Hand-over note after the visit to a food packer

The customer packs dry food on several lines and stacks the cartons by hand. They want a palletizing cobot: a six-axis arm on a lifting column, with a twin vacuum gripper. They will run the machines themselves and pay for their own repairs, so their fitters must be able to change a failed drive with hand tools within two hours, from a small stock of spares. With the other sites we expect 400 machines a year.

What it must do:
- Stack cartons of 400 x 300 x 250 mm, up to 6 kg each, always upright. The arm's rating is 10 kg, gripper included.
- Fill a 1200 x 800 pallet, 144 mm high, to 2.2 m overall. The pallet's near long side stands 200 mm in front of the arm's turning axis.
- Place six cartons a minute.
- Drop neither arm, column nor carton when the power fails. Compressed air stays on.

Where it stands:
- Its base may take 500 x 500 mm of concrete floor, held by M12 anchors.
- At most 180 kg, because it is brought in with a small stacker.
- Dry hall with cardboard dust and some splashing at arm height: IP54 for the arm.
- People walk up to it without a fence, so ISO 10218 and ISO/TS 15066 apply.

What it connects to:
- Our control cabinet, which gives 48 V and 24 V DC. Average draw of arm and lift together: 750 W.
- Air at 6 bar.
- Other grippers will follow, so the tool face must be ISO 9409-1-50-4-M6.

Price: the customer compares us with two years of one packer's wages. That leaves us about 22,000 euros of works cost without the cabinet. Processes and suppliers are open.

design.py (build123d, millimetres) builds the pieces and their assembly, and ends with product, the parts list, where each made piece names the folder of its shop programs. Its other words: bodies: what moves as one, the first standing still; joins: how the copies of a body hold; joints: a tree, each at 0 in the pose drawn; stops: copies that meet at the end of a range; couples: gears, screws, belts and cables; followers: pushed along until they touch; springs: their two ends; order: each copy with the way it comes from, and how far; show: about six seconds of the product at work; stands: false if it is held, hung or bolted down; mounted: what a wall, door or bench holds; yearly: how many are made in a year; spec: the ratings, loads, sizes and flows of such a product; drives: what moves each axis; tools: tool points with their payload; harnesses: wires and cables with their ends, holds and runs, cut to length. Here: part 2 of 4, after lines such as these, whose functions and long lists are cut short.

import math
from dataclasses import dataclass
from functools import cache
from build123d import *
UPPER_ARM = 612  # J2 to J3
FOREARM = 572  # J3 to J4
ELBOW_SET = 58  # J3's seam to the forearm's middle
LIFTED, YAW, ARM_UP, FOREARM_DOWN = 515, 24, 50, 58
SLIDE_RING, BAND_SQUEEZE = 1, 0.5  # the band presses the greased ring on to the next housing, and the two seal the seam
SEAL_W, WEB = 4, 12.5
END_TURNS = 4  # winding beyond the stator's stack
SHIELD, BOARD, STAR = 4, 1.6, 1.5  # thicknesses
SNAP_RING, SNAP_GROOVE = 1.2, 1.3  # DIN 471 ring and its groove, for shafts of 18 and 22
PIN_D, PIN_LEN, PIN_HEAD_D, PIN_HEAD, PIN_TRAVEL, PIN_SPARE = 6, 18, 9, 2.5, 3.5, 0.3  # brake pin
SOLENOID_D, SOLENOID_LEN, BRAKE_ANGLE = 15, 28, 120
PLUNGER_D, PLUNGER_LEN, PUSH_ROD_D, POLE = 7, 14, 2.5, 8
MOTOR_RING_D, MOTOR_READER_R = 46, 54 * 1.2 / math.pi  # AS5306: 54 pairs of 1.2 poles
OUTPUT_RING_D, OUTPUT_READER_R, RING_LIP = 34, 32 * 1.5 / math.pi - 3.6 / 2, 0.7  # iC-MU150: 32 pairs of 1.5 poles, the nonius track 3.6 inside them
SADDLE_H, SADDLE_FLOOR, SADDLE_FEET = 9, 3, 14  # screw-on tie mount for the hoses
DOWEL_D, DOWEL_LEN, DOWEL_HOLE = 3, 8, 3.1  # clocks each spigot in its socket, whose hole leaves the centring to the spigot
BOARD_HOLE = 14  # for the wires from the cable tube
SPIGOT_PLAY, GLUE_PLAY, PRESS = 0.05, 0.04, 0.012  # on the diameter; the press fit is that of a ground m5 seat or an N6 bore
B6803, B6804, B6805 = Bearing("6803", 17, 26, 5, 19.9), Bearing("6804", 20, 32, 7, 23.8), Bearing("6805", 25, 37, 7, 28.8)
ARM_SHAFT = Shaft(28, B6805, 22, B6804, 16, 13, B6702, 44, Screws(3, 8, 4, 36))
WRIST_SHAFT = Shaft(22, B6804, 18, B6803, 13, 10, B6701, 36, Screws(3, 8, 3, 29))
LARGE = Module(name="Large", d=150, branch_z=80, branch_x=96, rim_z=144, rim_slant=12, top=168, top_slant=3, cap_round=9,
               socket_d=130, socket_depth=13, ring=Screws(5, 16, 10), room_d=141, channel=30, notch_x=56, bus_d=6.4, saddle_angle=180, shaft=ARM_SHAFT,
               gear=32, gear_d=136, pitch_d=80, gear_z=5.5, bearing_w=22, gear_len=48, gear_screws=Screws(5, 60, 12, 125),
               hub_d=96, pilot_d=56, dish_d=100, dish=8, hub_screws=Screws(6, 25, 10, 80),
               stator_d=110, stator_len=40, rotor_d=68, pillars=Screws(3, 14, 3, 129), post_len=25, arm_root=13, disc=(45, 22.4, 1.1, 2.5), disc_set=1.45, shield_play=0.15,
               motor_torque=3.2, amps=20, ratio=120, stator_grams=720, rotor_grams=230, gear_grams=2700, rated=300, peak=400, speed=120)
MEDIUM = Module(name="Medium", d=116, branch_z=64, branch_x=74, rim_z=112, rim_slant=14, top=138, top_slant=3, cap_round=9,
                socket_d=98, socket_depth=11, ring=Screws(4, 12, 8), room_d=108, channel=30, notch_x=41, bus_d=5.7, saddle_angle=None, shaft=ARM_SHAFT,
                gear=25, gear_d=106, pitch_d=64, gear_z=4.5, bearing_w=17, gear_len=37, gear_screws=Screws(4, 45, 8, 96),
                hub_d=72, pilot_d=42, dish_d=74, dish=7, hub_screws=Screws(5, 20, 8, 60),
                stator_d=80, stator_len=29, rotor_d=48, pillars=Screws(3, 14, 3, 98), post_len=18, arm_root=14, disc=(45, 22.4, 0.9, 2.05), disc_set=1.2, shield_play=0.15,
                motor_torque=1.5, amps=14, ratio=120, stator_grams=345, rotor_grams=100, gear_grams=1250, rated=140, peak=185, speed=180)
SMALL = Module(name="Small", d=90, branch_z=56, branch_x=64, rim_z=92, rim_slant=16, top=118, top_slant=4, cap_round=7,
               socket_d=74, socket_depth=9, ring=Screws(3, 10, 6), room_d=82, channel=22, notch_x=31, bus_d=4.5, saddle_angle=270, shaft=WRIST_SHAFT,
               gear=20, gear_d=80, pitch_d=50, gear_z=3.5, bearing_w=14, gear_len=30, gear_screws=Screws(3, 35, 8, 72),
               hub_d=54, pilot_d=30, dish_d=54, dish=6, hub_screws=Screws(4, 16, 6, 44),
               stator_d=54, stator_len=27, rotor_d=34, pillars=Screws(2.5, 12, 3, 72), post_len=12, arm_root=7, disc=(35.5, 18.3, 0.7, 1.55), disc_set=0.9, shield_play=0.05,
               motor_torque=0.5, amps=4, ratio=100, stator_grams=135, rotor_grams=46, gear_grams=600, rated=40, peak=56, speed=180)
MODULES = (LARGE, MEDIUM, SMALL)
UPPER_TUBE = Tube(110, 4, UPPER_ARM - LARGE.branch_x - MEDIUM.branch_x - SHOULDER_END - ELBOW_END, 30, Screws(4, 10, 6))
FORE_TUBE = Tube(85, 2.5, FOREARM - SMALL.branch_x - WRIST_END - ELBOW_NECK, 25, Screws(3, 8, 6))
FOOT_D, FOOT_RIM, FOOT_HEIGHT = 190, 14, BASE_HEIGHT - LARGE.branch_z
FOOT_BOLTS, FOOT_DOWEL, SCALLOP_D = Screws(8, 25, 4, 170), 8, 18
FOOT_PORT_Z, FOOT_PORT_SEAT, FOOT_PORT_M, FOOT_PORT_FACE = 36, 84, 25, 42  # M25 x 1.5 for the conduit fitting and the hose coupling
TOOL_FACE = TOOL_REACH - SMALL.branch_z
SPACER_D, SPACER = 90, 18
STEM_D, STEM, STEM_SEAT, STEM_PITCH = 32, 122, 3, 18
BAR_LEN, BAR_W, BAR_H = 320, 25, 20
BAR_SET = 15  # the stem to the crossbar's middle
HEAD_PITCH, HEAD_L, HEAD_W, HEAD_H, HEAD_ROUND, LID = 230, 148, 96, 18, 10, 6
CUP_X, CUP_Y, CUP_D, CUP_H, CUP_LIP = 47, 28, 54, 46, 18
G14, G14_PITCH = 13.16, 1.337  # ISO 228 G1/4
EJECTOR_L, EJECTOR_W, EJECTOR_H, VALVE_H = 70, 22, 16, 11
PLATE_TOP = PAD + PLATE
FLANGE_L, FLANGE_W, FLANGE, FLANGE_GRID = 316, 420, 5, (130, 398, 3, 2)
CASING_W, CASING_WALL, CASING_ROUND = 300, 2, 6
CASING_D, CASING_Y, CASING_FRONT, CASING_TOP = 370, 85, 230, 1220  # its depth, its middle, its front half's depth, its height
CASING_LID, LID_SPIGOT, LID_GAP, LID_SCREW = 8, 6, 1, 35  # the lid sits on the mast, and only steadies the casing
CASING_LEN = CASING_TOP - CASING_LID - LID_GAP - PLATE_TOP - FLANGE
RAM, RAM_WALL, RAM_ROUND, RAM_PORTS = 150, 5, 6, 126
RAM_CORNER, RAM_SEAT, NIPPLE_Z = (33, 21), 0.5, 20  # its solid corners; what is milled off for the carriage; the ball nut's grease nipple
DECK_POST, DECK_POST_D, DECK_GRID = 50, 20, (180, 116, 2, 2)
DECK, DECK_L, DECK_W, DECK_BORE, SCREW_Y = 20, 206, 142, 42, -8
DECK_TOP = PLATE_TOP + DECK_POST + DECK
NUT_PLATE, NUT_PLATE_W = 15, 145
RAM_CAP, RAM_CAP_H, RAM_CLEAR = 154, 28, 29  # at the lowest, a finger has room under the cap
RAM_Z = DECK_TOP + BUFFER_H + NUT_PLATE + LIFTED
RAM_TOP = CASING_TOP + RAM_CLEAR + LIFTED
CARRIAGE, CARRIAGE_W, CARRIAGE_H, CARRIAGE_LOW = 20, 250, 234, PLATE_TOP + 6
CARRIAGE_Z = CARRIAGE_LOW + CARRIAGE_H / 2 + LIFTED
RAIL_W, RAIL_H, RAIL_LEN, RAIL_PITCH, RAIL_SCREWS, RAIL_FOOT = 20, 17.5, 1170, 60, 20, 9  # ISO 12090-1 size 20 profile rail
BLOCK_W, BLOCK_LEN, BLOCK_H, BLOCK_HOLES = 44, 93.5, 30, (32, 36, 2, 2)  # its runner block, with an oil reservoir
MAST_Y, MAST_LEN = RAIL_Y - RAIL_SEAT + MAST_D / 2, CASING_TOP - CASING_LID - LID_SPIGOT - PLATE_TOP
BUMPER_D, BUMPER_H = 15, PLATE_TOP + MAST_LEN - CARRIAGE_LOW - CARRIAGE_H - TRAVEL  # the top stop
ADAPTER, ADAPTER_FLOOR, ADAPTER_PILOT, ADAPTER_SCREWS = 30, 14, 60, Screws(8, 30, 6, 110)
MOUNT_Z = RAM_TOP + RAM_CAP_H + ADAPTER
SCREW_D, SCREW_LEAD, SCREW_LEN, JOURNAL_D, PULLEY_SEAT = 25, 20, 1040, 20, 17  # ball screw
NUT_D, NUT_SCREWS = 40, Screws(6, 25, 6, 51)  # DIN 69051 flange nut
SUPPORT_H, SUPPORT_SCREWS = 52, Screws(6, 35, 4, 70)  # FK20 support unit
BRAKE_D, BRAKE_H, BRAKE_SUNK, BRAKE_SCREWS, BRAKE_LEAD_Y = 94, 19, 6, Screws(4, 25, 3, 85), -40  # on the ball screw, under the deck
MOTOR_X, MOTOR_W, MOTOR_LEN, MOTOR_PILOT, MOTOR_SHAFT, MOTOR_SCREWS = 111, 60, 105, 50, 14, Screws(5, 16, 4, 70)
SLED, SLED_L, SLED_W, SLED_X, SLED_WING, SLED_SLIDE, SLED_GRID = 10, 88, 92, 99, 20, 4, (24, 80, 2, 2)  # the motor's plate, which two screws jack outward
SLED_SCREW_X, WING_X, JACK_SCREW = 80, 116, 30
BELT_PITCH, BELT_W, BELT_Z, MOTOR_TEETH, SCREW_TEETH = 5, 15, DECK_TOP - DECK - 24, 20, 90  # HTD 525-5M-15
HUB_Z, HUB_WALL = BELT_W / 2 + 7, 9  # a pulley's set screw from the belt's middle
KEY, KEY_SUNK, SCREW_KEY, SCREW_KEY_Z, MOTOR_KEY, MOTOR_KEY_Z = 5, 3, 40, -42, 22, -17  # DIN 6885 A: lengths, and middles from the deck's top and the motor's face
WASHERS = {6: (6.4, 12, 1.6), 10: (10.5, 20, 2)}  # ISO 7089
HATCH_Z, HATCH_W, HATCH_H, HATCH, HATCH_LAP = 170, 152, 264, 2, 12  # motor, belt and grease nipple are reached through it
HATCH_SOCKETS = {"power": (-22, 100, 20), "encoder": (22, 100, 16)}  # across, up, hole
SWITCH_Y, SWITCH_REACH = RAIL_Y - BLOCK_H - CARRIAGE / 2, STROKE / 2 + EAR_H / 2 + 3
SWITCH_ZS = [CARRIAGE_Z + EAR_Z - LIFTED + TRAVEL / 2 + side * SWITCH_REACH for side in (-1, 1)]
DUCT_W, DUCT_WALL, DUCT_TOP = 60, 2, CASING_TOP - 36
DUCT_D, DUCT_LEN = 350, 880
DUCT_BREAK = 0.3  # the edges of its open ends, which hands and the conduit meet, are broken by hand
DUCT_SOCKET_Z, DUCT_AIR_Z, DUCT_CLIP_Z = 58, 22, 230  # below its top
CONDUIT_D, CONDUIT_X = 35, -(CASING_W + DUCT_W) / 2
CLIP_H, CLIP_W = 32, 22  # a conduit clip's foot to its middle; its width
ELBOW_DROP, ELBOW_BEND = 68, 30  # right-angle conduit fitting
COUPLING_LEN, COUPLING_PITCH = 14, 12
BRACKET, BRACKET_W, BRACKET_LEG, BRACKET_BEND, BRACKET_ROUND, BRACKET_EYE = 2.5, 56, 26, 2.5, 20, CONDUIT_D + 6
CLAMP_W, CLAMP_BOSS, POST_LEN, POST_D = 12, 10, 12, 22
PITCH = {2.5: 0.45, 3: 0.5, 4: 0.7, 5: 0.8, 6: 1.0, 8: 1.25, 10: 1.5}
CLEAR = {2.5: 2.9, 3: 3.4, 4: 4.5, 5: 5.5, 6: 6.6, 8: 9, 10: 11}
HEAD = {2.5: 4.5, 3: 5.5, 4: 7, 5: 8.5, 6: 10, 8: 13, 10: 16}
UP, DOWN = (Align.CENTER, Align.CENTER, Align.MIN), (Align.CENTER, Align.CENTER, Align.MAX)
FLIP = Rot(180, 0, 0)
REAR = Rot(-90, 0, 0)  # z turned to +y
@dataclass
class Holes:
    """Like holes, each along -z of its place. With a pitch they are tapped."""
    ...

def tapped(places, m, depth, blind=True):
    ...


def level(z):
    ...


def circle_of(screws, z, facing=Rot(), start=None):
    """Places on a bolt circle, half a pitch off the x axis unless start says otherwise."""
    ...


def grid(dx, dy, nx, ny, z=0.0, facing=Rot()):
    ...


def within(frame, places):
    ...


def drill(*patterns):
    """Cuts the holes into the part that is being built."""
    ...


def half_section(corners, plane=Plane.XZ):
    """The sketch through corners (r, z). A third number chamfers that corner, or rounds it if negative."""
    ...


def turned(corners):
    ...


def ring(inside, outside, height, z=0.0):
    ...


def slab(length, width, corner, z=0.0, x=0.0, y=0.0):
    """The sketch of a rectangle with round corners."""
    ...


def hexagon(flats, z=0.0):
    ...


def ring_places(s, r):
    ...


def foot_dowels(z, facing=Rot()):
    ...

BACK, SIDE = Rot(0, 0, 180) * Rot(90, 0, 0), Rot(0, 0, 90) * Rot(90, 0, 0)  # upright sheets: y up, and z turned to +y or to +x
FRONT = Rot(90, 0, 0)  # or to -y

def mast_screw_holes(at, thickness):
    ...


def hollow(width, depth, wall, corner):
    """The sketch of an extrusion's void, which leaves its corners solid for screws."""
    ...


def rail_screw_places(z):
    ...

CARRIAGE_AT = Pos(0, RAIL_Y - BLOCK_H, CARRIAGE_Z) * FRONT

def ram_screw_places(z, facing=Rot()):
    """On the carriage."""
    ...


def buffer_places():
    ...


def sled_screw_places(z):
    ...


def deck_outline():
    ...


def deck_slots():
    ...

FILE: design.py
def deck_holes():
    """The posts' holes are wide: the deck is tightened with the ram run down, and so lines the screw up with the rails."""
    return [Holes(grid(*DECK_GRID), 12, DECK), Holes([Pos(0, BRAKE_LEAD_Y, 0)], 7, DECK), tapped(buffer_places(), 8, DECK, False),
            tapped(circle_of(SUPPORT_SCREWS, 0), SUPPORT_SCREWS.m, DECK - BRAKE_SUNK, False), tapped(circle_of(BRAKE_SCREWS, 0, start=90), BRAKE_SCREWS.m, DECK - BRAKE_SUNK, False)]


def make_deck():
    """z = 0 is its top, on the ball screw's axis."""
    slots = deck_slots()
    with BuildPart() as deck:
        extrude(deck_outline(), -DECK)
        for slot in slots:
            extrude(slot, -DECK, mode=Mode.SUBTRACT)
        drill(Holes([level(0)], DECK_BORE, DECK), Holes([level(-DECK) * FLIP], BRAKE_D + 0.1, BRAKE_SUNK), *deck_holes())
    return deck.part


def jack_places(x):
    return within(Pos(x, 0, SLED / 2), grid(0, DECK_GRID[1], 1, 2, facing=Rot(0, 90, 0)))


def motor_plate_threads():
    return [tapped(within(Pos(MOTOR_X, 0, 0), circle_of(MOTOR_SCREWS, SLED)), MOTOR_SCREWS.m, SLED, False), tapped(sled_screw_places(SLED), 6, SLED, False),
            tapped(jack_places(WING_X + SLED_WING / 2), 6, SLED_WING, False)]


def make_motor_plate():
    """x = 0 is the ball screw's axis."""
    with BuildPart() as plate:
        with BuildSketch() as outline:
            with Locations((SLED_X, 0)):
                Rectangle(SLED_L, SLED_W)
            with Locations((WING_X, 0)):
                Rectangle(SLED_WING, DECK_GRID[1] + 16)
            fillet(outline.vertices(), 2)
            with Locations((MOTOR_X, 0)):
                Circle(MOTOR_PILOT / 2 + 0.2, mode=Mode.SUBTRACT)
        extrude(amount=SLED)
        drill(*motor_plate_threads())
    return plate.part


def casing_flange_outline():
    return slab(FLANGE_L, FLANGE_W, 15)


def make_casing_flange():
    with BuildPart() as flange:
        extrude(casing_flange_outline(), FLANGE)
        extrude(slab(CASING_W - 6, CASING_D - 6, 3), FLANGE, mode=Mode.SUBTRACT)
        drill(Holes(grid(*FLANGE_GRID, FLANGE), CLEAR[8], FLANGE))
    return flange.part


def folded_channel(width, depth, wall, corner, length):
    """Its web lies on z = 0, and it runs along y."""
    half = [(width / 2, 0, -corner), (width / 2, depth), (width / 2 - wall, depth), (width / 2 - wall, wall, wall - corner)]
    with BuildPart() as channel:
        extrude(half_section(half + [(-x, *rest) for x, *rest in reversed(half)]), length / 2, both=True)
    return channel.part


CASING, CASING_BACK = (Pos(0, CASING_Y, PLATE_TOP + FLANGE + CASING_LEN / 2) * facing * level(-CASING_D / 2) for facing in (BACK, FRONT))
HATCH_AT = Pos(CASING_W / 2, SCREW_Y, HATCH_Z) * SIDE


def hatch_screw_places(z):
    return grid(HATCH_W - HATCH_LAP, (HATCH_H - HATCH_LAP) / 3, 2, 4, z)


def switch_places():
    return [Pos(CASING_W / 2, SWITCH_Y, z) * SIDE for z in SWITCH_ZS]


def casing_threads():
    return [tapped(within(CASING.inverse() * HATCH_AT, hatch_screw_places(0)), 3, CASING_WALL, False)]


def make_casing():
    with BuildPart() as casing:
        add(folded_channel(CASING_W, CASING_FRONT, CASING_WALL, CASING_ROUND, CASING_LEN))
        with BuildSketch(Plane(CASING.inverse() * HATCH_AT)):
            RectangleRounded(HATCH_W - 2 * HATCH_LAP, HATCH_H - 2 * HATCH_LAP, 8)
        extrude(amount=-CASING_WALL, mode=Mode.SUBTRACT)
        drill(Holes(within(CASING.inverse(), switch_places()), 12.4, CASING_WALL), *casing_threads())
    return casing.part


def make_casing_back():
    return folded_channel(CASING_W, CASING_D - CASING_FRONT, CASING_WALL, CASING_ROUND, CASING_LEN)


def make_hatch():
    with BuildPart() as hatch:
        extrude(slab(HATCH_W, HATCH_H, 6), HATCH)
        drill(Holes(hatch_screw_places(HATCH), CLEAR[3], HATCH), *[Holes([Pos(across, up, HATCH)], d + 0.4, HATCH) for across, up, d in HATCH_SOCKETS.values()])
    return hatch.part


def casing_lid_outlines():
    """Its rim, its spigot and the ram's window."""
    inset = 2 * (CASING_WALL + LID_GAP)
    return (slab(CASING_W + 2, CASING_D + 2, CASING_ROUND + 1, y=CASING_Y), slab(CASING_W - inset, CASING_D - inset, CASING_ROUND, y=CASING_Y),
            slab(RAM + 3, RAM + 3, RAM_ROUND + 1.5))


def casing_lid_holes():
    return [mast_screw_holes(Pos(0, MAST_Y, 0), CASING_LID + LID_SPIGOT)]


def make_casing_lid():
    """z = 0 is its top."""
    rim, spigot, window = casing_lid_outlines()
    with BuildPart() as lid:
        extrude(rim, -CASING_LID)
        extrude(spigot, -CASING_LID - LID_SPIGOT)
        extrude(window, -CASING_LID - LID_SPIGOT, mode=Mode.SUBTRACT)
        drill(*casing_lid_holes())
    return lid.part


def port_places(z, facing=Rot()):
    return grid(RAM_PORTS, RAM_PORTS, 2, 2, z, facing)


RAM_SEAT_LEN = CARRIAGE_Z + CARRIAGE_H / 2 - RAM_Z  # its shoulder rests on the carriage's top edge


def ram_holes():
    """Threads for the carriage, threads in the screw ports, and the way for the grease gun."""
    return [tapped(within(level(-RAM_Z) * CARRIAGE_AT, ram_screw_places(CARRIAGE, FLIP)), 8, RAM_CORNER[1], blind=False),
            tapped([*port_places(RAM_TOP - RAM_Z), *port_places(0, FLIP)], 8, 24, blind=False), Holes([Pos(RAM / 2, SCREW_Y, NIPPLE_Z) * SIDE], 18, RAM_WALL)]


def make_ram():
    length = RAM_TOP - RAM_Z
    with BuildPart() as ram:
        extrude(slab(RAM, RAM, RAM_ROUND), length)
        extrude(hollow(RAM, RAM, RAM_WALL, RAM_CORNER), length, mode=Mode.SUBTRACT)
        with Locations((0, RAM / 2, 0)):
            Box(RAM, 2 * RAM_SEAT, RAM_SEAT_LEN, align=UP, mode=Mode.SUBTRACT)
        drill(Holes(port_places(length), ram_holes()[1].drill_d, length), *ram_holes())
    return ram.part


def nut_screw_places(z):
    return [level(z) * Rot(0, 0, side + angle) * Pos(NUT_SCREWS.circle / 2, 0, 0) for side in (90, 270) for angle in (-45, 0, 45)]


def nut_plate_holes():
    return [Holes(within(Pos(0, -SCREW_Y, 0), port_places(NUT_PLATE)), CLEAR[8], NUT_PLATE), tapped(nut_screw_places(NUT_PLATE), NUT_SCREWS.m, NUT_PLATE, False)]


def nut_plate_outline():
    return slab(NUT_PLATE_W, NUT_PLATE_W, RAM_ROUND, y=-SCREW_Y)


def make_nut_plate():
    with BuildPart() as plate:
        extrude(nut_plate_outline(), NUT_PLATE)
        drill(Holes([level(NUT_PLATE)], NUT_D + 0.2, NUT_PLATE, sink=NUT_D + 1.2), *nut_plate_holes())
    return plate.part


def bracket_screw_places(out):
    return [Pos(-RAM_CAP / 2 - out, y, 8) * Rot(0, -90, 0) for y in (-18, 18)]


def ram_cap_holes():
    return [Holes(port_places(RAM_CAP_H), CLEAR[8], RAM_CAP_H, counterbore=(15, 9)), tapped(circle_of(ADAPTER_SCREWS, RAM_CAP_H), ADAPTER_SCREWS.m, 20),
            tapped(bracket_screw_places(0), 5, 11)]


def make_ram_cap():
    with BuildPart() as cap:
        extrude(slab(RAM_CAP, RAM_CAP, RAM_ROUND + 2), RAM_CAP_H)
        drill(Holes([level(RAM_CAP_H)], ADAPTER_PILOT, RAM_CAP_H, sink=ADAPTER_PILOT + 1), *ram_cap_holes())
    return cap.part


def adapter_section():
    pilot = ADAPTER_PILOT / 2 - 0.05
    return [(0, -4), (pilot, -4, 0.5), (pilot, 0), (RAM_CAP / 2, 0), (FOOT_D / 2, 13), (FOOT_D / 2, ADAPTER, 0.5), (68, ADAPTER, 0.5), (68, ADAPTER_FLOOR), (0, ADAPTER_FLOOR)]


def adapter_holes():
    return [Holes(circle_of(ADAPTER_SCREWS, ADAPTER_FLOOR), CLEAR[ADAPTER_SCREWS.m], ADAPTER_FLOOR), tapped(circle_of(FOOT_BOLTS, ADAPTER), FOOT_BOLTS.m, 13),
            Holes(foot_dowels(ADAPTER), FOOT_DOWEL, 12, blind=True, reamed=True)]


def make_adapter():
    with BuildPart() as adapter:
        revolve(half_section(adapter_section()), Axis.Z)
        drill(*adapter_holes())
    return adapter.part


BRACKET_REACH = -CONDUIT_X - RAM_CAP / 2  # the ram cap's side to the conduit


def make_conduit_bracket():
    """z = 0 is the top of its shelf, x = 0 the face on the ram cap."""
    t, tip = BRACKET, -BRACKET_REACH - BRACKET_W / 2
    with BuildPart() as bracket:
        extrude(half_section([(tip, 0), (0, 0, -BRACKET_BEND - t), (0, -BRACKET_LEG), (-t, -BRACKET_LEG), (-t, -t, -BRACKET_BEND), (tip, -t)]), BRACKET_W / 2, both=True)
        fillet(bracket.edges().filter_by(Axis.Z).group_by(Axis.X)[0], BRACKET_ROUND)
        drill(Holes([Pos(-BRACKET_REACH, 0, 0)], BRACKET_EYE, t),
              Holes(within(Pos(RAM_CAP / 2, 0, -BRACKET_LEG), bracket_screw_places(t)), CLEAR[5], t))
    return bracket.part


DUCT = Pos(CONDUIT_X - DUCT_W / 2, CASING_Y, DUCT_TOP - DUCT_LEN / 2) * SIDE


def duct_place(down, across=0.0):
    """On the duct's back, below its top."""
    return Pos(CONDUIT_X + across, CASING_Y + DUCT_D / 2, DUCT_TOP - down) * REAR


def air_places():
    return [duct_place(DUCT_AIR_Z, DUCT_WALL / 2 + across) for across in (-11, 11)]


def make_duct():
    with BuildPart() as duct:
        add(folded_channel(DUCT_D, DUCT_W, DUCT_WALL, 2 * DUCT_WALL, DUCT_LEN))
        chamfer(duct.faces().filter_by(Plane.XZ).edges(), DUCT_BREAK)
        for spots, d in (([duct_place(DUCT_SOCKET_Z)], 20.4), (air_places(), 12.4), ([duct_place(DUCT_CLIP_Z)], CLEAR[8])):
            drill(Holes(within(DUCT.inverse(), spots), d, DUCT_WALL))
    return duct.part


# ---------------------------------------------------------------- bought pieces
def make_screw(kind, m, length):
    r = m / 2
    head, top = {"ISO4762": ([(r, 0), (HEAD[m] / 2, 0), (HEAD[m] / 2, m, m / 10)], m), "ISO10642": ([(r, -0.62 * m), (1.12 * m, 0)], 0),
                 "ISO7380": ([(r, 0), (0.95 * m, 0), (0.87 * m, 0.22 * m), (0.4 * m, 0.55 * m)], 0.55 * m), "ISO4026": ([(r, 0)], 0)}[kind]
    with BuildPart() as screw:
        revolve(half_section([(0, -length), (r, -length, m / 10), *head, (0, top)]), Axis.Z)
        extrude(hexagon((0.8 if kind == "ISO4762" else 0.55) * m, top), -0.4 * m, mode=Mode.SUBTRACT)
    return screw.part


def make_dowel(d, length):
    return turned([(0, 0), (d / 2, 0, d / 10), (d / 2, length, d / 10), (0, length)])


def make_pillar(m, length, stud):
    with BuildPart() as pillar:
        extrude(hexagon(m + 2), length)
        Cylinder(m / 2, stud, align=DOWN)
        drill(Holes([level(length)], m, min(7, length - 1)))
    return pillar.part


def make_nut(m, flats, height):
    with BuildPart() as nut:
        extrude(hexagon(flats), height)
        drill(Holes([level(height)], m, height))
    return nut.part


def make_lip_seal(shaft, outside, width):
    a, b = shaft / 2, outside / 2 + 0.1  # its rubber coat is oversize
    return turned([(a, 0.8), (a + 1, 0), (b, 0), (b, width), (b - 1.2, width), (b - 1.2, 1.2), (a + 1, 1.2), (a + 0.8, width - 0.8), (a, width - 1.2)])


def make_shaft_seal(k):
    return make_lip_seal(k.seal_d, k.front.outside, SEAL_W)


def make_tube_seal(k):
    return make_lip_seal(k.tube_d, k.tube_d + 6, 3)


def ball_row(bearing, play):
    r, middle = bearing.land / 2 + play, bearing.width / 2
    return [(r, middle - 1), (r + 1, middle), (r, middle + 1)]


def make_inner_ring(bearing):
    a, b, w = bearing.bore / 2, bearing.land / 2, bearing.width
    return turned([(a, 0), (b, 0), *ball_row(bearing, 0), (b, w), (a, w)])


def make_outer_ring(bearing):
    a, b, w = bearing.land / 2 + 0.03, bearing.outside / 2, bearing.width
    face = b - (bearing.outside - bearing.bore) / 6
    return turned([(a, 0.3), (face, 0.3), (face, 0), (b, 0), (b, w), (face, w), (face, w - 0.3), (a, w - 0.3), *ball_row(bearing, 0.03)[::-1]])


def make_disc_spring(s):
    """As pressed; z = 0 is the rim on which the pair meets."""
    outside, bore, t, _ = s.disc
    a, b, top = bore / 2, outside / 2, s.disc_set + 0.1
    return turned([(b, 0), (b, t), (a + 0.8, top), (a, top), (a, top - t), (b - 0.8, 0)])


def make_preload_washer(k):
    return ring(k.rear.outside - 3.8, k.rear.outside - 0.3, 0.7)


def make_snap_ring(k):
    with BuildPart() as clip:
        add(ring(k.star_d - 1, 1.2 * k.star_d, SNAP_RING))
        with Locations((k.star_d / 2, 0)):
            Box(8, 2, 4, mode=Mode.SUBTRACT)
    return clip.part


def make_grommet(k):
    r = k.tube_bore / 2
    return turned([(r - 0.8, -3), (r, -3), (r, 0), (r + 1, 0), (r + 1, 1), (r - 0.8, 1, -0.8)])


def make_wire_grip(s):
    """Sits in the board's middle, whose underside is z = 0, and holds the bus on the axis."""
    bore, r = s.bus_d / 2, BOARD_HOLE / 2
    return turned([(bore, -0.8, -0.5), (r + 1, -0.8), (r + 1, 0), (r, 0), (r, BOARD), (r + 1, BOARD), (r + 1, BOARD + 1), (bore + 1.5, BOARD + 2.5), (bore, BOARD + 2.5, -0.5)])


def raceway(s, play):
    r, middle, half = s.hub_d / 2 + play, s.gear_z + s.bearing_w / 2, s.bearing_w / 4
    return [(r, s.gear_z), (r, middle - half), (r + half, middle), (r, middle + half), (r, s.gear_z + s.bearing_w)]


def hub_thread_depth(s):
    return s.bearing_w - 3


def make_bearing_inner(s):
    with BuildPart() as inner:
        revolve(half_section([(s.pilot_d / 2, s.gear_z, 0.5), *raceway(s, 0), (s.pilot_d / 2, s.gear_z + s.bearing_w)]), Axis.Z)
        drill(Holes(circle_of(s.hub_screws, s.gear_z, FLIP), s.hub_screws.m, hub_thread_depth(s)))
    return inner.part


def gear_bolt_holes(s):
    return Holes(circle_of(s.gear_screws, s.web_z), CLEAR[s.gear_screws.m], s.gear_len)


def make_bearing_outer(s):
    r = s.gear_d / 2 - 0.02
    with BuildPart() as outer:
        revolve(half_section([(r, s.gear_z), *raceway(s, 0.05), (r, s.gear_z + s.bearing_w)]), Axis.Z)
        drill(gear_bolt_holes(s))
    return outer.part


def make_circular_spline(s):
    r, skirt, teeth, start = s.gear_d / 2 - 0.02, s.gear_screws.circle / 2 - s.gear_screws.m, s.pitch_d / 2 + 0.1, s.gear_z + s.bearing_w
    with BuildPart() as spline:
        revolve(half_section([(skirt, start), (r, start), (r, s.web_z, 0.8), (teeth, s.web_z), (teeth, s.web_z - 11), (skirt, s.web_z - 11)]), Axis.Z)
        drill(gear_bolt_holes(s))
    return spline.part


def make_flexspline(s):
    r, z, bore = s.pitch_d / 2, s.gear_z + s.bearing_w, s.shaft.tube_d / 2 + 1
    return turned([(bore, z), (r, z, -1.5), (r, s.web_z - 1), (r - 0.8, s.web_z - 1), (r - 0.8, z + 2), (bore, z + 2)])


def make_wave_generator(s):
    k, r, top = s.shaft, s.pitch_d / 2 - 0.9, s.web_z - 0.5
    bore, seal = k.tube_d / 2 + 0.5, k.tube_d / 2 + 3
    with BuildPart() as cam:
        revolve(half_section([(bore, top - 12), (r, top - 12), (r, top), (k.flange_d / 2, top, 0.4), (k.flange_d / 2, top - 6), (seal, top - 6), (seal, top - 9), (bore, top - 9)]), Axis.Z)
        drill(Holes(circle_of(k.screws, top - 6), k.screws.m, 6))
    return cam.part


def make_stator(s):
    r, bore, low, high = (s.stator_d - GLUE_PLAY) / 2, s.rotor_d / 2 + 0.5, s.stator_z, s.stator_top
    with BuildPart() as stator:
        revolve(half_section([(bore, low + END_TURNS), (bore + 1.5, low + END_TURNS), (bore + 1.5, low, -2), (r - 3, low, -2), (r - 3, low + END_TURNS), (r, low + END_TURNS),
                              (r, high - END_TURNS), (r - 3, high - END_TURNS), (r - 3, high, -2), (bore + 1.5, high, -2), (bore + 1.5, high - END_TURNS), (bore, high - END_TURNS)]), Axis.Z)
        with PolarLocations(bore, 18):
            Box(2, 1.5, high, align=UP, mode=Mode.SUBTRACT)  # slot openings
    return stator.part


def make_rotor(s):
    bore, hub, start = (s.shaft.front.bore + GLUE_PLAY) / 2, s.shaft.front.land / 2 - 0.1, s.web_z + SEAL_W + s.shaft.front.width
    low, high = s.stator_z + END_TURNS, s.stator_top - END_TURNS
    return turned([(bore, start), (hub, start), (hub, low), (s.rotor_d / 2, low), (s.rotor_d / 2, high), (bore, high)])


def make_motor_encoder(s):
    """z = 0 is the magnet's face. The hub is pressed on up to the rear bearing, and a puller reaches under its web."""
    bore, hub, r, seat = s.shaft.rear.bore / 2 - 0.005, s.shaft.rear.land / 2, MOTOR_RING_D / 2, s.rear_top - s.motor_ring_z
    return turned([(bore, seat, 0.3), (hub, seat), (hub, -4.5), (r, -4.5), (r, 0), (r - 5, 0), (r - 5, -2.5), (bore, -2.5)])


def make_output_encoder(k):
    """z = 0 is the magnet's face. The hub is pressed on until its lip meets the cable tube's end."""
    lip, bore, r = k.tube_bore / 2, k.steady.bore / 2 - 0.02, OUTPUT_RING_D / 2
    return turned([(lip, 0), (lip, -RING_LIP), (bore, -RING_LIP), (bore, -3.8), (bore + 1.5, -3.8), (bore + 1.5, -2), (r, -2), (r, 0)])


def make_solenoid():
    """z = 0 is the face on the shield."""
    r, rod, bore, back = SOLENOID_D / 2, PUSH_ROD_D / 2 + 0.05, PLUNGER_D / 2 + 0.05, POLE + PLUNGER_LEN + PIN_TRAVEL
    return turned([(rod, -SHIELD), (3, -SHIELD), (3, 0), (r, 0), (r, SOLENOID_LEN, 0.5), (0, SOLENOID_LEN), (0, back), (bore, back), (bore, POLE), (rod, POLE)])


def make_plunger():
    """Its rod only bears on the brake pin's head, and takes no side load."""
    tip, rod, r = -SHIELD - PIN_TRAVEL, PUSH_ROD_D / 2, PLUNGER_D / 2
    return turned([(0, tip), (rod, tip, 0.3), (rod, POLE), (r, POLE), (r, POLE + PLUNGER_LEN), (0, POLE + PLUNGER_LEN)])


def make_panel_socket(m, behind, collar, nose, bore=0.0):
    """z = 0 is the panel's outer face."""
    inside = [(bore / 2, nose), (bore / 2, -behind)] if bore else [(m / 2 - 1.5, nose), (m / 2 - 1.5, 3), (0, 3), (0, -behind)]
    return turned([(m / 2, -behind), (m / 2, 0), (collar / 2, 0), (collar / 2, 3, 0.5), (m / 2, 3), (m / 2, nose), *inside])


def make_cup_bellows():
    """z = 0 is the head's underside."""
    low = CUP_LIP - CUP_H
    return turned([(3, 9), (G14 / 2, 9), (G14 / 2, 0), (19, 0), (19, -5), (17, -7), (25, -13, -1.5), (18, -18), (26, -24, -1.5), (21, low), (18, low), (22, -24), (14, -18), (21, -13), (13, -6), (3, -6)])


def make_cup_lip():
    top = CUP_LIP - CUP_H
    return turned([(18, top), (23, top), (23, top - 6), (CUP_D / 2, 2 - CUP_H), (CUP_D / 2, -CUP_H), (CUP_D / 2 - 2, -CUP_H), (18, top - 6)])


def make_ejector():
    with BuildPart() as ejector:
        extrude(slab(EJECTOR_L + 20, EJECTOR_W, 3, x=-10), EJECTOR_H)
        Cylinder(G14 / 2, LID, align=DOWN)
        with Locations((-EJECTOR_L / 2 - 10, 0, EJECTOR_H)):
            Cylinder(6, 12, align=UP)  # push-in fitting
        drill(Holes([level(-LID) * FLIP], 7, LID + 8))
    return ejector.part


def make_valve():
    with BuildPart() as valve:
        extrude(slab(EJECTOR_L, EJECTOR_W - 4, 2, EJECTOR_H), VALVE_H)
    return valve.part


def key_seat(shaft_d, z):
    """The floor of a shaft's keyway, which opens toward +y."""
    return Pos(0, shaft_d / 2 - KEY_SUNK, z) * REAR


def make_key(length):
    with BuildPart() as key:
        with BuildSketch():
            SlotOverall(length, KEY, rotation=90)
        extrude(amount=KEY)
    return key.part


def rail_section(grown=0.0):
    a = RAIL_W / 2 + grown
    half = [(a, 0), (a, 6), (a - 2.5, 8.5), (a - 2.5, 11), (a, 13.5), (a, RAIL_H + grown)]
    return half_section(half + [(-x, z) for x, z in reversed(half)])


def make_rail():
    """It lies on z = 0 and runs along y."""
    with BuildPart() as rail:
        extrude(rail_section(), RAIL_LEN / 2, both=True)
        drill(Holes(rail_screw_places(RAIL_H), 6, RAIL_H, counterbore=(9.5, RAIL_H - RAIL_FOOT)))
    return rail.part


def make_runner_block():
    with BuildPart() as block:
        with Locations(level(BLOCK_H)):
            Box(BLOCK_W, BLOCK_LEN, BLOCK_H - 4.6, align=DOWN)
        extrude(rail_section(0.02), BLOCK_LEN, both=True, mode=Mode.SUBTRACT)
        drill(Holes(grid(*BLOCK_HOLES, BLOCK_H), 5, 6))
    return block.part


def make_deck_post():
    with BuildPart() as post:
        revolve(half_section([(0, -15), (5, -15, 1), (5, 0), (DECK_POST_D / 2, 0), (DECK_POST_D / 2, DECK_POST), (0, DECK_POST)]), Axis.Z)
        with Locations(*grid(0, DECK_POST_D, 1, 2, 12)):
            Box(DECK_POST_D, 3, 12, mode=Mode.SUBTRACT)  # flats for a spanner
        drill(Holes([level(DECK_POST)], 10, 20))
    return post.part


def make_screw_brake():
    """z = 0 is the face on the deck."""
    r = BRAKE_D / 2
    with BuildPart() as brake:
        revolve(half_section([(15, 0), (r, 0, 0.5), (r, -BRAKE_H), (15, -BRAKE_H), (15, -16.6), (37, -16.6), (37, -13.4), (15, -13.4)]), Axis.Z)
        drill(Holes(circle_of(BRAKE_SCREWS, -BRAKE_H, FLIP, 90), CLEAR[BRAKE_SCREWS.m], BRAKE_H, counterbore=(7.5, BRAKE_SCREWS.m)))
    return brake.part


def make_screw_brake_disc():
    bore, end = PULLEY_SEAT / 2, -BRAKE_H - 1.5
    with BuildPart() as disc:
        revolve(half_section([(bore, 1), (14, 1), (14, -13.5), (36, -13.5), (36, -16.5), (14, -16.5), (14, end), (bore, end)]), Axis.Z)
        with Locations((0, bore - KEY_SUNK + KEY / 2, 0)):
            Box(KEY, KEY + 0.6, 100, mode=Mode.SUBTRACT)  # keyway
    return disc.part


def make_ball_screw():
    """z = 0 is the deck's top."""
    low = BELT_Z - DECK_TOP - HUB_Z - 5.5
    with BuildPart() as screw:
        revolve(half_section([(0, low), (PULLEY_SEAT / 2, low, 0.5), (PULLEY_SEAT / 2, -13), (JOURNAL_D / 2, -13), (JOURNAL_D / 2, SUPPORT_H),
                              (SCREW_D / 2, SUPPORT_H), (SCREW_D / 2, SUPPORT_H + SCREW_LEN, 1), (0, SUPPORT_H + SCREW_LEN)]), Axis.Z)
        add(key_seat(PULLEY_SEAT, SCREW_KEY_Z) * make_key(SCREW_KEY), mode=Mode.SUBTRACT)
    return screw.part


def make_ball_nut():
    bore, r = SCREW_D / 2 + 0.05, NUT_D / 2
    with BuildPart() as nut:
        revolve(half_section([(bore, -10), (r, -10, 0.5), (r, 0), (31, 0), (31, 12), (r, 12), (r, 65), (bore, 65)]), Axis.Z)
        Box(48, 70, 200, mode=Mode.INTERSECT)  # the flange's flats
        add(Pos(r - 1, 0, NIPPLE_Z) * SIDE * turned([(0, 0), (4, 0), (4, 6), (2.2, 6), (2.2, 9), (3.2, 11), (2, 14), (0, 14)]))  # grease nipple
        drill(Holes(nut_screw_places(12), CLEAR[NUT_SCREWS.m], 12))
    return nut.part


def make_support_housing():
    with BuildPart() as housing:
        extrude(slab(68, 68, 10), 22)
        Cylinder(28.5, SUPPORT_H - 1, align=UP)
        revolve(half_section([(0, 0), (17, 0), (17, 6), (19.05, 6), (19.05, 40), (15.5, 40), (15.5, SUPPORT_H), (0, SUPPORT_H)]), Axis.Z, mode=Mode.SUBTRACT)
        drill(Holes(circle_of(SUPPORT_SCREWS, 22), CLEAR[SUPPORT_SCREWS.m], 22))
    return housing.part


def make_support_rings():
    return turned([(JOURNAL_D / 2, 0), (15, 0), (15, 6.02), (19, 6.02), (19, 39.98), (15, 39.98), (15, SUPPORT_H), (JOURNAL_D / 2, SUPPORT_H)])


def make_lift_motor():
    with BuildPart() as motor:
        extrude(slab(MOTOR_W, MOTOR_W, 4), MOTOR_LEN)
        Cylinder(MOTOR_PILOT / 2, 3, align=DOWN)
        with Locations(*circle_of(MOTOR_SCREWS, 7)):
            Box(14, 40, MOTOR_LEN, align=UP, mode=Mode.SUBTRACT)
        drill(Holes(circle_of(MOTOR_SCREWS, 7), CLEAR[MOTOR_SCREWS.m], 7), Holes([level(-3) * FLIP], MOTOR_SHAFT + 0.1, 63))
    return motor.part


def make_lift_motor_shaft():
    with BuildPart() as shaft:
        revolve(half_section([(0, -30), (MOTOR_SHAFT / 2, -30, 0.5), (MOTOR_SHAFT / 2, 60), (0, 60)]), Axis.Z)
        add(key_seat(MOTOR_SHAFT, MOTOR_KEY_Z) * make_key(MOTOR_KEY), mode=Mode.SUBTRACT)
    return shaft.part


def pulley_r(teeth):
    return teeth * BELT_PITCH / (2 * math.pi) - 0.57


def set_screw_place(bore):
    return Pos(0, bore / 2 + HUB_WALL, HUB_Z) * REAR


def make_pulley(teeth, bore):
    """z = 0 is the belt's middle."""
    with BuildPart() as pulley:
        with BuildSketch():
            Circle(pulley_r(teeth))
            with PolarLocations(pulley_r(teeth) - 0.5, teeth, 180 / teeth):
                Circle(1.5, mode=Mode.SUBTRACT)
        extrude(amount=BELT_W / 2 + 2, both=True)
        with Locations(level(HUB_Z)):
            Cylinder(bore / 2 + HUB_WALL, 10)
        if teeth == MOTOR_TEETH:
            with Locations(level(-BELT_W / 2 - 1.5), level(BELT_W / 2 + 1.5)):
                Cylinder(pulley_r(teeth) + 3, 1)  # flanges
        with Locations((0, bore / 2 - KEY_SUNK + KEY / 2, 0)):
            Box(KEY, KEY + 0.6, 100, mode=Mode.SUBTRACT)  # keyway
        drill(Holes([level(50)], bore, 100), Holes([set_screw_place(bore)], 5, HUB_WALL - 1))
    return pulley.part


def belt_outline(grown):
    big, small = pulley_r(SCREW_TEETH) + grown, pulley_r(MOTOR_TEETH) + grown
    lean = math.asin((big - small) / MOTOR_X)
    u, v = math.sin(lean), math.cos(lean)
    with BuildSketch() as outline:
        with BuildLine():
            wide = ThreePointArc((big * u, big * v), (-big, 0), (big * u, -big * v))
            tight = ThreePointArc((MOTOR_X + small * u, -small * v), (MOTOR_X + small, 0), (MOTOR_X + small * u, small * v))
            Line(wide @ 1, tight @ 0)
            Line(tight @ 1, wide @ 0)
        make_face()
    return outline.sketch


def make_belt():
    with BuildPart() as belt:
        extrude(belt_outline(1.7), BELT_W / 2, both=True)
        extrude(belt_outline(0), BELT_W / 2, both=True, mode=Mode.SUBTRACT)
    return belt.part


def make_buffer(d, height, m):
    return turned([(0, -10), (m / 2, -10), (m / 2, 0), (d / 2, 0), (d / 2, height, -d / 10), (0, height)])


def make_limit_switch():
    with BuildPart() as switch:
        revolve(half_section([(0, -8), (6, -8), (6, 37), (0, 37)]), Axis.Z)
        extrude(hexagon(17), 4)  # its lock nut
    return switch.part


ELBOW_RUN = -CONDUIT_X - FOOT_PORT_SEAT  # the foot's seat to the hanging conduit


def make_conduit_elbow():
    """z runs out of the foot, x down."""
    with BuildPart() as fitting:
        with BuildLine(Plane.XZ) as way:
            FilletPolyline((0, 0), (0, ELBOW_RUN), (ELBOW_DROP, ELBOW_RUN), radius=ELBOW_BEND)
        with BuildSketch():
            Circle(20)
            Circle(13, mode=Mode.SUBTRACT)
        sweep(path=way.line)
        revolve(half_section([(6.5, -10), (FOOT_PORT_M / 2, -10), (FOOT_PORT_M / 2, 0), (16, 0), (16, 12), (24, 12), (24, 26, 2), (14, 26), (6.5, 4)]), Axis.Z)
        add(Pos(ELBOW_DROP - 34, 0, ELBOW_RUN) * Rot(0, 90, 0) * turned([(16, 0), (25, 0, 3), (25, 34, 2), (16, 34)]))  # union nut
        drill(Holes([Pos(ELBOW_DROP, 0, ELBOW_RUN) * Rot(0, 90, 0)], CONDUIT_D, 30))
    return fitting.part


def coupling_ports(z, facing=Rot()):
    return grid(COUPLING_PITCH, 0, 2, 1, z, facing)


def make_hose_coupling():
    with BuildPart() as coupling:
        revolve(half_section([(0, -10), (FOOT_PORT_M / 2, -10), (FOOT_PORT_M / 2, COUPLING_LEN, 1), (0, COUPLING_LEN)]), Axis.Z)
        extrude(hexagon(30), 6)
        drill(Holes(coupling_ports(COUPLING_LEN), 4, COUPLING_LEN + 10))
    return coupling.part

def make_conduit_clip():
    """Stands on z = 0; the conduit runs along x."""
    with BuildPart() as clip:
        with Locations(level(CLIP_H) * Rot(0, 90, 0)):
            Cylinder(CONDUIT_D / 2 + 6, CLIP_W)
        extrude(slab(CLIP_W, 26, 3), CLIP_H)
        with Locations(level(CLIP_H + CONDUIT_D / 2 + 6)):
            Box(CLIP_W - 8, 12, 10)  # its catch
        drill(Holes([Pos(CLIP_W / 2, 0, CLIP_H) * Rot(0, 90, 0)], CONDUIT_D, CLIP_W), Holes([FLIP], 8, 12))
    return clip.part


def make_tube_clamp(tube):
    """Round the x axis, with its boss up."""
    with BuildPart() as clamp:
        Cylinder(tube.d / 2 + 1.5, CLAMP_W, rotation=(0, 90, 0))
        Cylinder(CLAMP_W / 2 + 1, tube.d / 2 + CLAMP_BOSS, align=UP)
        with Locations((0, tube.d / 2 + 3, 0)):
            Box(CLAMP_W - 2, 7, 18)  # its worm lock
        Cylinder(tube.d / 2, 2 * CLAMP_W, rotation=(0, 90, 0), mode=Mode.SUBTRACT)
        drill(Holes([level(tube.d / 2 + CLAMP_BOSS)], 8, CLAMP_BOSS - 1))
    return clamp.part


def make_tie_mount():
    """It stands on four feet, either way round on a barrel; the hoses run along x."""
    side = SADDLE_FEET + 6
    with BuildPart() as mount:
        extrude(slab(side, side, 1.5), SADDLE_FLOOR)
        extrude(slab(side, 12, 1.5, SADDLE_FLOOR), SADDLE_H - SADDLE_FLOOR)
        with PolarLocations(0, 2, 0, 180):
            Box(SADDLE_FEET, side, 0.6, align=UP, mode=Mode.SUBTRACT)
        with Locations(level(SADDLE_H - 2.5)):
            Box(6, side, 2, mode=Mode.SUBTRACT)  # slot for the tie
        drill(Holes([level(SADDLE_H)], CLEAR[4], SADDLE_H, counterbore=(8, SADDLE_H - SADDLE_FLOOR)))
    return mount.part


def make_clip_post():
    return turned([(0, -8), (4, -8), (4, 0), (POST_D / 2, 0), (POST_D / 2, POST_LEN), (4, POST_LEN), (4, POST_LEN + 10), (0, POST_LEN + 10)])


# ---------------------------------------------------------------- where the links stand
J1 = level(MOUNT_Z + FOOT_HEIGHT) * Rot(0, 0, YAW - 90)
FOOT = level(MOUNT_Z + FOOT_HEIGHT)
J2 = J1 * LARGE.socket * Rot(0, 0, 90 + ARM_UP)
UPPER = J2 * level(LARGE.branch_z)  # x along the upper arm, y over its back
J3 = UPPER * Pos(UPPER_ARM, 0, -MEDIUM.branch_z) * Rot(0, 0, 180)
ELBOW = J3 * Rot(0, 0, 180 - ARM_UP - FOREARM_DOWN)
FORE = ELBOW * level(-ELBOW_SET)  # x along the forearm, y over its back
J4 = FORE * Pos(FOREARM, 0, SMALL.branch_z) * Rot(0, 180, 0)
J5 = J4 * Rot(0, 0, 180 - FOREARM_DOWN) * SMALL.socket.inverse()
J6 = J5 * Rot(0, 0, 90) * SMALL.socket.inverse()
TOOL = J6 * Rot(0, 0, 180 - YAW)
GRIPPER = TOOL * level(-TOOL_FACE)
STEM_FOOT = GRIPPER * level(STEM_SEAT - SPACER - STEM)
BAR = STEM_FOOT * Pos(BAR_SET, 0, -BAR_H)
HEADS = within(BAR, grid(HEAD_PITCH, 0, 2, 1, -LID))
WORLD = Pos()


def point(frame, x=0.0, y=0.0, z=0.0):
    return [round(v, 3) for v in (frame * Pos(x, y, z)).position]


def way(frame, x=0.0, y=0.0, z=1.0):
    return [round(v, 6) for v in (frame * Pos(x, y, z)).position - frame.position]


# ---------------------------------------------------------------- the list of pieces
ALU, CAST, STEEL, STAINLESS, ACETAL = "aluminium 6061-T6", "aluminium A356", "mild steel S235", "stainless steel 304", "acetal (POM)"
PROFILE = "aluminium 6063-T6"
SILVER, GREY, DARK, BLACK = "anodised aluminium", "#7c7b70 paint", "#35353a plastic", "black plastic"
pieces, places, joins = {}, {}, []
bodies = {name: [] for name in ("frame", "ram", "shoulder", "upper arm", "forearm", "wrist 1", "wrist 2", "tool")}
joints, couples, followers, drives, stops, springs, harnesses = [], [], [], [], [], [], []


def made(name, material, finish, **more):
    pieces[name] = {"folder": name.lower().replace(" ", "_"), "material": material, "finish": finish, **more}


def bought(name, sold_as, finish, grams, **more):
    pieces[name] = {"bought": sold_as, "finish": finish, "grams": grams, **more}


def thread(male, m, depth, place=WORLD, pitch=0.0):
    return {"male": male, "d": m, "pitch": pitch or PITCH[m], "from": point(place), "to": point(place, z=-depth)}


for size in MODULES:
    for piece, material, finish in (("housing", CAST, GREY), ("cap", "PC-ABS", DARK), ("gasket", "foam", "black rubber"), ("band", "rubber NBR", "black rubber"),
                                    ("slide ring", ACETAL, "grey plastic"), ("output flange", "aluminium 7075-T6", "aluminium"), ("cable tube", STAINLESS, "stainless steel"),
                                    ("motor shaft", "stainless steel 303", "stainless steel"), ("bearing shield", ALU, "aluminium"),
                                    ("brake star", "spring steel", "blackened steel"), ("drive board", "FR4", "green plastic")):
        made(f"{size.name} {piece}", material, finish)
    reducer = f"high-torque strain wave reducer size {size.gear}, {size.ratio}:1, with crossed roller bearing"
    motor = f"frameless brushless motor {size.stator_d} x {size.stator_len}, 48 V {size.amps} A, {size.motor_torque} N m"
    for piece, share in (("output bearing outer ring", 0.27), ("output bearing inner ring", 0.25), ("circular spline", 0.33), ("flexspline", 0.04), ("wave generator", 0.11)):
        bought(f"{size.name} {piece}", reducer, "steel", round(share * size.gear_grams))
    pieces[f"{size.name} output bearing inner ring"]["threads"] = [thread(False, size.hub_screws.m, hub_thread_depth(size), p) for p in circle_of(size.hub_screws, size.gear_z, FLIP)]
    pieces[f"{size.name} wave generator"]["threads"] = [thread(False, size.shaft.screws.m, 6, p) for p in circle_of(size.shaft.screws, size.web_z - 6.5)]
    bought(f"{size.name} stator", motor, "copper", size.stator_grams)
    bought(f"{size.name} rotor", motor, "steel", size.rotor_grams)
    bought(f"{size.name} disc spring", "disc spring {} x {} x {}, free height {}, pressed to {}".format(*size.disc, size.disc_set), "blackened steel",
           4 if size is SMALL else 10, material="spring steel", flexible=True)
    bought(f"{size.name} wire grip", f"split strain-relief grommet for a {BOARD_HOLE} hole and a {size.bus_d} bundle", "black rubber", 0.8, material="rubber NBR")
SHAFT_NAMES = {ARM_SHAFT: "Arm", WRIST_SHAFT: "Wrist"}
for kit, name in SHAFT_NAMES.items():
    bought(f"{name} shaft seal", f"lip seal NBR {kit.seal_d} x {kit.front.outside} x {SEAL_W}", "black rubber", 3, material="rubber NBR")
    bought(f"{name} tube seal", f"lip seal NBR {kit.tube_d} x {kit.tube_d + 6} x 3", "black rubber", 1, material="rubber NBR")
    bought(f"{name} snap ring", f"DIN 471 circlip {kit.star_d} x {SNAP_RING}", "blackened steel", round(kit.star_d ** 2 / 280, 1), material="spring steel", flexible=True)
    bought(f"{name} preload washer", f"wave spring washer for a {kit.rear.outside} bore, free height 1.6", "steel", 1, material="spring steel", flexible=True)
    bought(f"{name} motor encoder ring", f"magnet ring {MOTOR_RING_D}, 54 pole pairs, on a hub for a {kit.rear.bore} shaft", "blackened steel", 30)
    bought(f"{name} output encoder ring", f"nonius magnet ring {OUTPUT_RING_D}, 32 and 31 pole pairs, on a hub for a {kit.steady.bore} shaft", "blackened steel", 11)
    bought(f"{name} grommet", f"rubber grommet for a {kit.tube_bore} bore", "black rubber", 0.3, material="rubber NBR")
    made(f"{name} wire guard", "PA12", "white plastic")
    for part in ("inner", "outer"):
        bought(f"Bearing {kit.steady.number} {part} ring", "thin-section ball bearing {0.number} ZZ, {0.bore} x {0.outside} x {0.width}".format(kit.steady), "steel", 1.7)
for bearing in (B6803, B6804, B6805):
    for part in ("inner", "outer"):
        pieces[f"Bearing {bearing.number} {part} ring"] = {"bought": f"BEARING {bearing.number}"}
made("Brake pin", "alloy steel 42CrMo4", "steel")
made("Brake spring", "spring steel", "steel")
SOLENOID = f"tubular push solenoid {SOLENOID_D} x {SOLENOID_LEN}, 58 ohm, 48 V 40 W at 6 % duty"  # 1460 ampere-turns: 3.6 N over the full gap, 2.2 N when hot
bought("Solenoid coil", SOLENOID, "zinc steel", 26, threads=[thread(True, 6, SHIELD)])
bought("Solenoid plunger", SOLENOID, "steel", 5)
for name in ("Foot", "Shoulder tube end", "Elbow tube end", "Wrist tube end", "Tool flange", "Stem", "Crossbar", "Head lid", "Ram cap", "Arm adapter"):
    made(name, ALU, SILVER)
for name in ("Upper arm tube", "Forearm tube", "Ram"):
    made(name, PROFILE, SILVER)
made("Elbow", CAST, "#c4c2ba paint")
made("Tool board", "FR4", "green plastic")
made("Tool spacer", ALU, "black anodised aluminium")
made("Casing lid", ALU, "black anodised aluminium")
made("Mast", PROFILE, "aluminium")
made("Motor plate", STEEL, "zinc steel")
for name in ("Nut plate", "Carriage", "Deck"):
    made(name, ALU, "aluminium")
made("Head gasket", "rubber NBR", "black rubber")
made("Vacuum head", ACETAL, BLACK)
for name in ("Anchor pad", "Foot plate"):
    made(name, STEEL, "dark grey paint")
for name in ("Casing", "Casing back", "Casing flange", "Duct", "Hatch", "Conduit bracket"):
    made(name, STAINLESS, "stainless steel")
bought("Tool socket", "M8 panel socket, 8 poles, with leads", "nickel", 6, threads=[thread(True, 8, 8, pitch=0.5)])
bought("Power socket", "M23 panel socket, 6 poles, 28 A", "nickel", 45, threads=[thread(True, 20, 10, pitch=1.5)])
bought("Arm socket", "M23 panel socket, 9 poles, 10 A each", "nickel", 45, threads=[thread(True, 20, 10, pitch=1.5)])  # the lift's plug doesn't fit it
bought("Encoder socket", "M12 panel socket, 8 poles", "nickel", 18, threads=[thread(True, 16, 10, pitch=1.5)])
bought("Air bulkhead", "push-in bulkhead union for 6 mm hose", "nickel", 14, threads=[thread(True, 12, 16, pitch=1)])
for m, pitch in ((20, 1.5), (16, 1.5), (12, 1)):
    bought(f"Panel nut M{m}", f"lock nut M{m} x {pitch}", "nickel", m // 5, threads=[thread(False, m, 3, level(3), pitch)])
bought("Cup bellows", "bellows suction cup 54, G1/4", "black rubber", 26, threads=[thread(True, G14, 9, level(9), G14_PITCH)])
bought("Cup lip", "bellows suction cup 54, G1/4", "#5f8a1e plastic", 12)
bought("Ejector", "vacuum ejector with filter, vacuum switch and normally open valve 24 V 1 W", "aluminium", 70, threads=[thread(True, G14, LID, pitch=G14_PITCH)])
bought("Ejector valve", "vacuum ejector with filter, vacuum switch and normally open valve 24 V 1 W", BLACK, 35)
bought("Ball screw", f"ball screw {SCREW_D} x {SCREW_LEAD} with flange nut", "steel", 3800, threads=[thread(True, JOURNAL_D, 13, pitch=1)])
bought("Ball nut", f"ball screw {SCREW_D} x {SCREW_LEAD} with flange nut", "steel", 520)
bought("Support housing", "FK20 thrust bearing unit", "blackened steel", 800)
bought("Support bearing", "FK20 thrust bearing unit", "steel", 280)
bought("Bearing nut", "precision lock nut M20 x 1", "blackened steel", 40, threads=[thread(False, JOURNAL_D, 11, level(11), 1)])
bought("Lift motor", "servo motor 48 V 400 W, 1.27 N m, 3000 rpm, with encoder", "black paint", 1250)
bought("Lift motor shaft", "servo motor 48 V 400 W, 1.27 N m, 3000 rpm, with encoder", "steel", 110)
bought("Screw pulley", f"HTD 5M pulley, {SCREW_TEETH} teeth", "aluminium", 790, threads=[thread(False, 5, HUB_WALL - 2, set_screw_place(PULLEY_SEAT))])
bought("Motor pulley", f"HTD 5M pulley, {MOTOR_TEETH} teeth", "steel", 120, threads=[thread(False, 5, HUB_WALL - 2, set_screw_place(MOTOR_SHAFT))])
for length in (MOTOR_KEY, SCREW_KEY):
    bought(f"Key {length}", f"parallel key DIN 6885 A {KEY} x {KEY} x {length}", "steel", round(0.19 * length), material="steel C45")
bought("Screw brake", "flat spring-applied brake, 8 N m, 24 V 10 W", "blackened steel", 620)  # the lift's load puts 2 N m on the screw
bought("Screw brake disc", "flat spring-applied brake, 8 N m, 24 V 10 W", "steel", 90)
bought("Rail", f"profile rail size {RAIL_W}, {RAIL_LEN} long", "steel", 2590)
bought("Runner block", f"ball runner block size {RAIL_W}, preloaded, with oil reservoir, 27 kN", "steel", 330, threads=[thread(False, 5, 6, p) for p in grid(*BLOCK_HOLES, BLOCK_H)])
bought("Deck post", f"round spacer {DECK_POST_D} x {DECK_POST}, M10 female and male", "zinc steel", 118, threads=[thread(True, 10, 15), thread(False, 10, 20, level(DECK_POST))])
bought("Bumper", f"polyurethane buffer {BUMPER_D} x {BUMPER_H}, 95 Shore A, M4", "black rubber", 4, material="rubber PU", threads=[thread(True, 4, 10)])
bought("Belt", "toothed belt HTD 525-5M-15", "black rubber", 32, material="rubber CR")
bought("Buffer", "polyurethane buffer 40 x 60, 95 Shore A, M8", "black rubber", 105, material="rubber PU", threads=[thread(True, 8, 10)])
bought("Limit switch", "inductive proximity switch M12, 4 mm on all metals, 24 V, PNP, normally closed", "nickel", 25, threads=[thread(True, 12, 8, pitch=1)])
bought("Conduit elbow", "right-angle conduit fitting NW 26, M25, with strain relief", BLACK, 110, threads=[thread(True, FOOT_PORT_M, 10, pitch=1.5)])
bought("Hose coupling", "twin push-in bulkhead union M25 for two 6 mm hoses", BLACK, 22, threads=[thread(True, FOOT_PORT_M, 10, pitch=1.5)])
bought("Conduit clip", "conduit clip NW 26 with M8 insert", BLACK, 28, threads=[thread(False, 8, 12, FLIP)])
bought("Tie mount", "screw-on saddle mount M4 for a 4.8 cable tie", BLACK, 2)
bought("Clip post", "spacer stud M8 / M8", BLACK, 12, threads=[thread(True, 8, 8), thread(True, 8, 10, level(POST_LEN + 10))])
for tube, name in ((UPPER_TUBE, "Upper arm strap"), (FORE_TUBE, "Forearm strap")):
    bought(name, f"band clamp {tube.d} with M8 boss", "#8d8d90 paint", 55, threads=[thread(False, 8, CLAMP_BOSS - 1, level(tube.d / 2 + CLAMP_BOSS))])


# ---------------------------------------------------------------- putting it together
# Every thread in metal is set with medium-strength thread locker, and the G1/4 threads with sealant; the screws in the vacuum heads and in the caps have a locking patch instead.
# Glue is retaining compound in the joints and two-part epoxy in the arm tubes.
def place(name, body, frame):
    places.setdefault(name, []).append(frame)
    copy = f"{name}-{len(places[name])}"
    bodies.setdefault(body, []).append(copy)
    return copy


class Bench:
    """The steps that put one group together."""

    def __init__(self, name):
        self.name, self.steps = name, []

    def step(self, copies, coming_from, travel):
        self.steps.append({"put": list(copies), "from": coming_from, "travel": travel} if self.steps else {"put": list(copies)})

    def fit(self, name, body, frame, side=1, travel=200, join=(), coming_from=None):
        """One copy, which comes along its own z axis from that side."""
        copy = place(name, body, frame)
        self.step([copy], coming_from or way(frame, z=side), travel)
        if join:
            joins.append([copy, *join])
        return copy

    def screws(self, kind, m, length, body, frames, travel=None):
        name = f"{SCREW_NAMES[kind]} M{m}x{length}"
        pieces[name] = {"bought": f"{kind} M{m}x{length}"}
        by_way = {}
        for frame in frames:
            by_way.setdefault(tuple(way(frame)), []).append(place(name, body, frame))
        for coming_from, copies in by_way.items():
            self.step(copies, list(coming_from), travel or length + 15)

    def washer_screws(self, m, length, body, frames, travel=None):
        pieces[f"Washer M{m}"] = {"bought": f"ISO7089 M{m}"}
        self.step([place(f"Washer M{m}", body, frame) for frame in frames], way(frames[0]), 20)
        self.screws("ISO4762", m, length, body, [frame * level(WASHERS[m][2]) for frame in frames], travel)

    def bolt_circle(self, screws, body, frame, z, facing=Rot(), travel=None):
        self.screws("ISO4762", screws.m, screws.length, body, within(frame, circle_of(screws, z, facing)), travel)

    def pillars(self, m, length, stud, body, frames):
        name = f"Pillar M{m}x{length}x{stud}"
        bought(name, f"hexagon spacer M{m} x {length}, female and male, with a {stud} stud", "zinc steel", round(0.045 * m * length + 0.3, 1),
               threads=[thread(True, m, stud), thread(False, m, min(7, length - 1), level(length))])
        self.step([place(name, body, frame) for frame in frames], way(frames[0]), 80)

    def dowel(self, d, length, body, frame, into, side):
        pieces[f"Dowel {d}x{length}"] = {"bought": f"ISO2338 {d}x{length}"}
        self.fit(f"Dowel {d}x{length}", body, frame, side, 30, (into, "press"))

    def bearing(self, bearing, inner_body, outer_body, frame, side):
        rings = place(f"Bearing {bearing.number} inner ring", inner_body, frame), place(f"Bearing {bearing.number} outer ring", outer_body, frame)
        self.step(rings, way(frame, z=side), 120)
        return rings

    def take(self, other, coming_from, travel):
        groups.append({"group": other.name, "steps": other.steps})
        self.step(["@" + other.name], coming_from, travel)

    def close_socket(self, s, body, socket, holder):
        """Radial screws hold the spigot, and the band covers them."""
        self.screws("ISO10642", s.ring.m, s.ring.length, body, within(socket, ring_places(s, s.seat_d / 2 - 0.2)))
        band = place(f"{s.name} band", body, socket * level(-s.socket_floor))
        self.steps.append({"put": [band], "in_place": "opened"})
        joins.append([band, holder, "press"])  # an endless rubber ring, parked on its housing and then pulled over the screws

    def spigot_dowel(self, s, body, socket, into):
        self.dowel(DOWEL_D, DOWEL_LEN, body, socket * Pos(s.dowel_r, 0, -s.socket_floor - 3), into, -1)

    def slide_ring(self, s, body, socket):
        self.fit(f"{s.name} slide ring", body, socket * level(-SLIDE_RING), -1, 40)

    def panel_socket(self, name, m, frame, panel):
        socket = self.fit(name, "frame", frame, 1, 40)
        self.fit(f"Panel nut M{m}", "frame", frame * level(-panel - 3), -1, 25)
        return socket


SCREW_NAMES = {"ISO4762": "Cap screw", "ISO10642": "Countersunk screw", "ISO7380": "Button screw", "ISO4026": "Set screw"}
groups, line = [], Bench("robot")
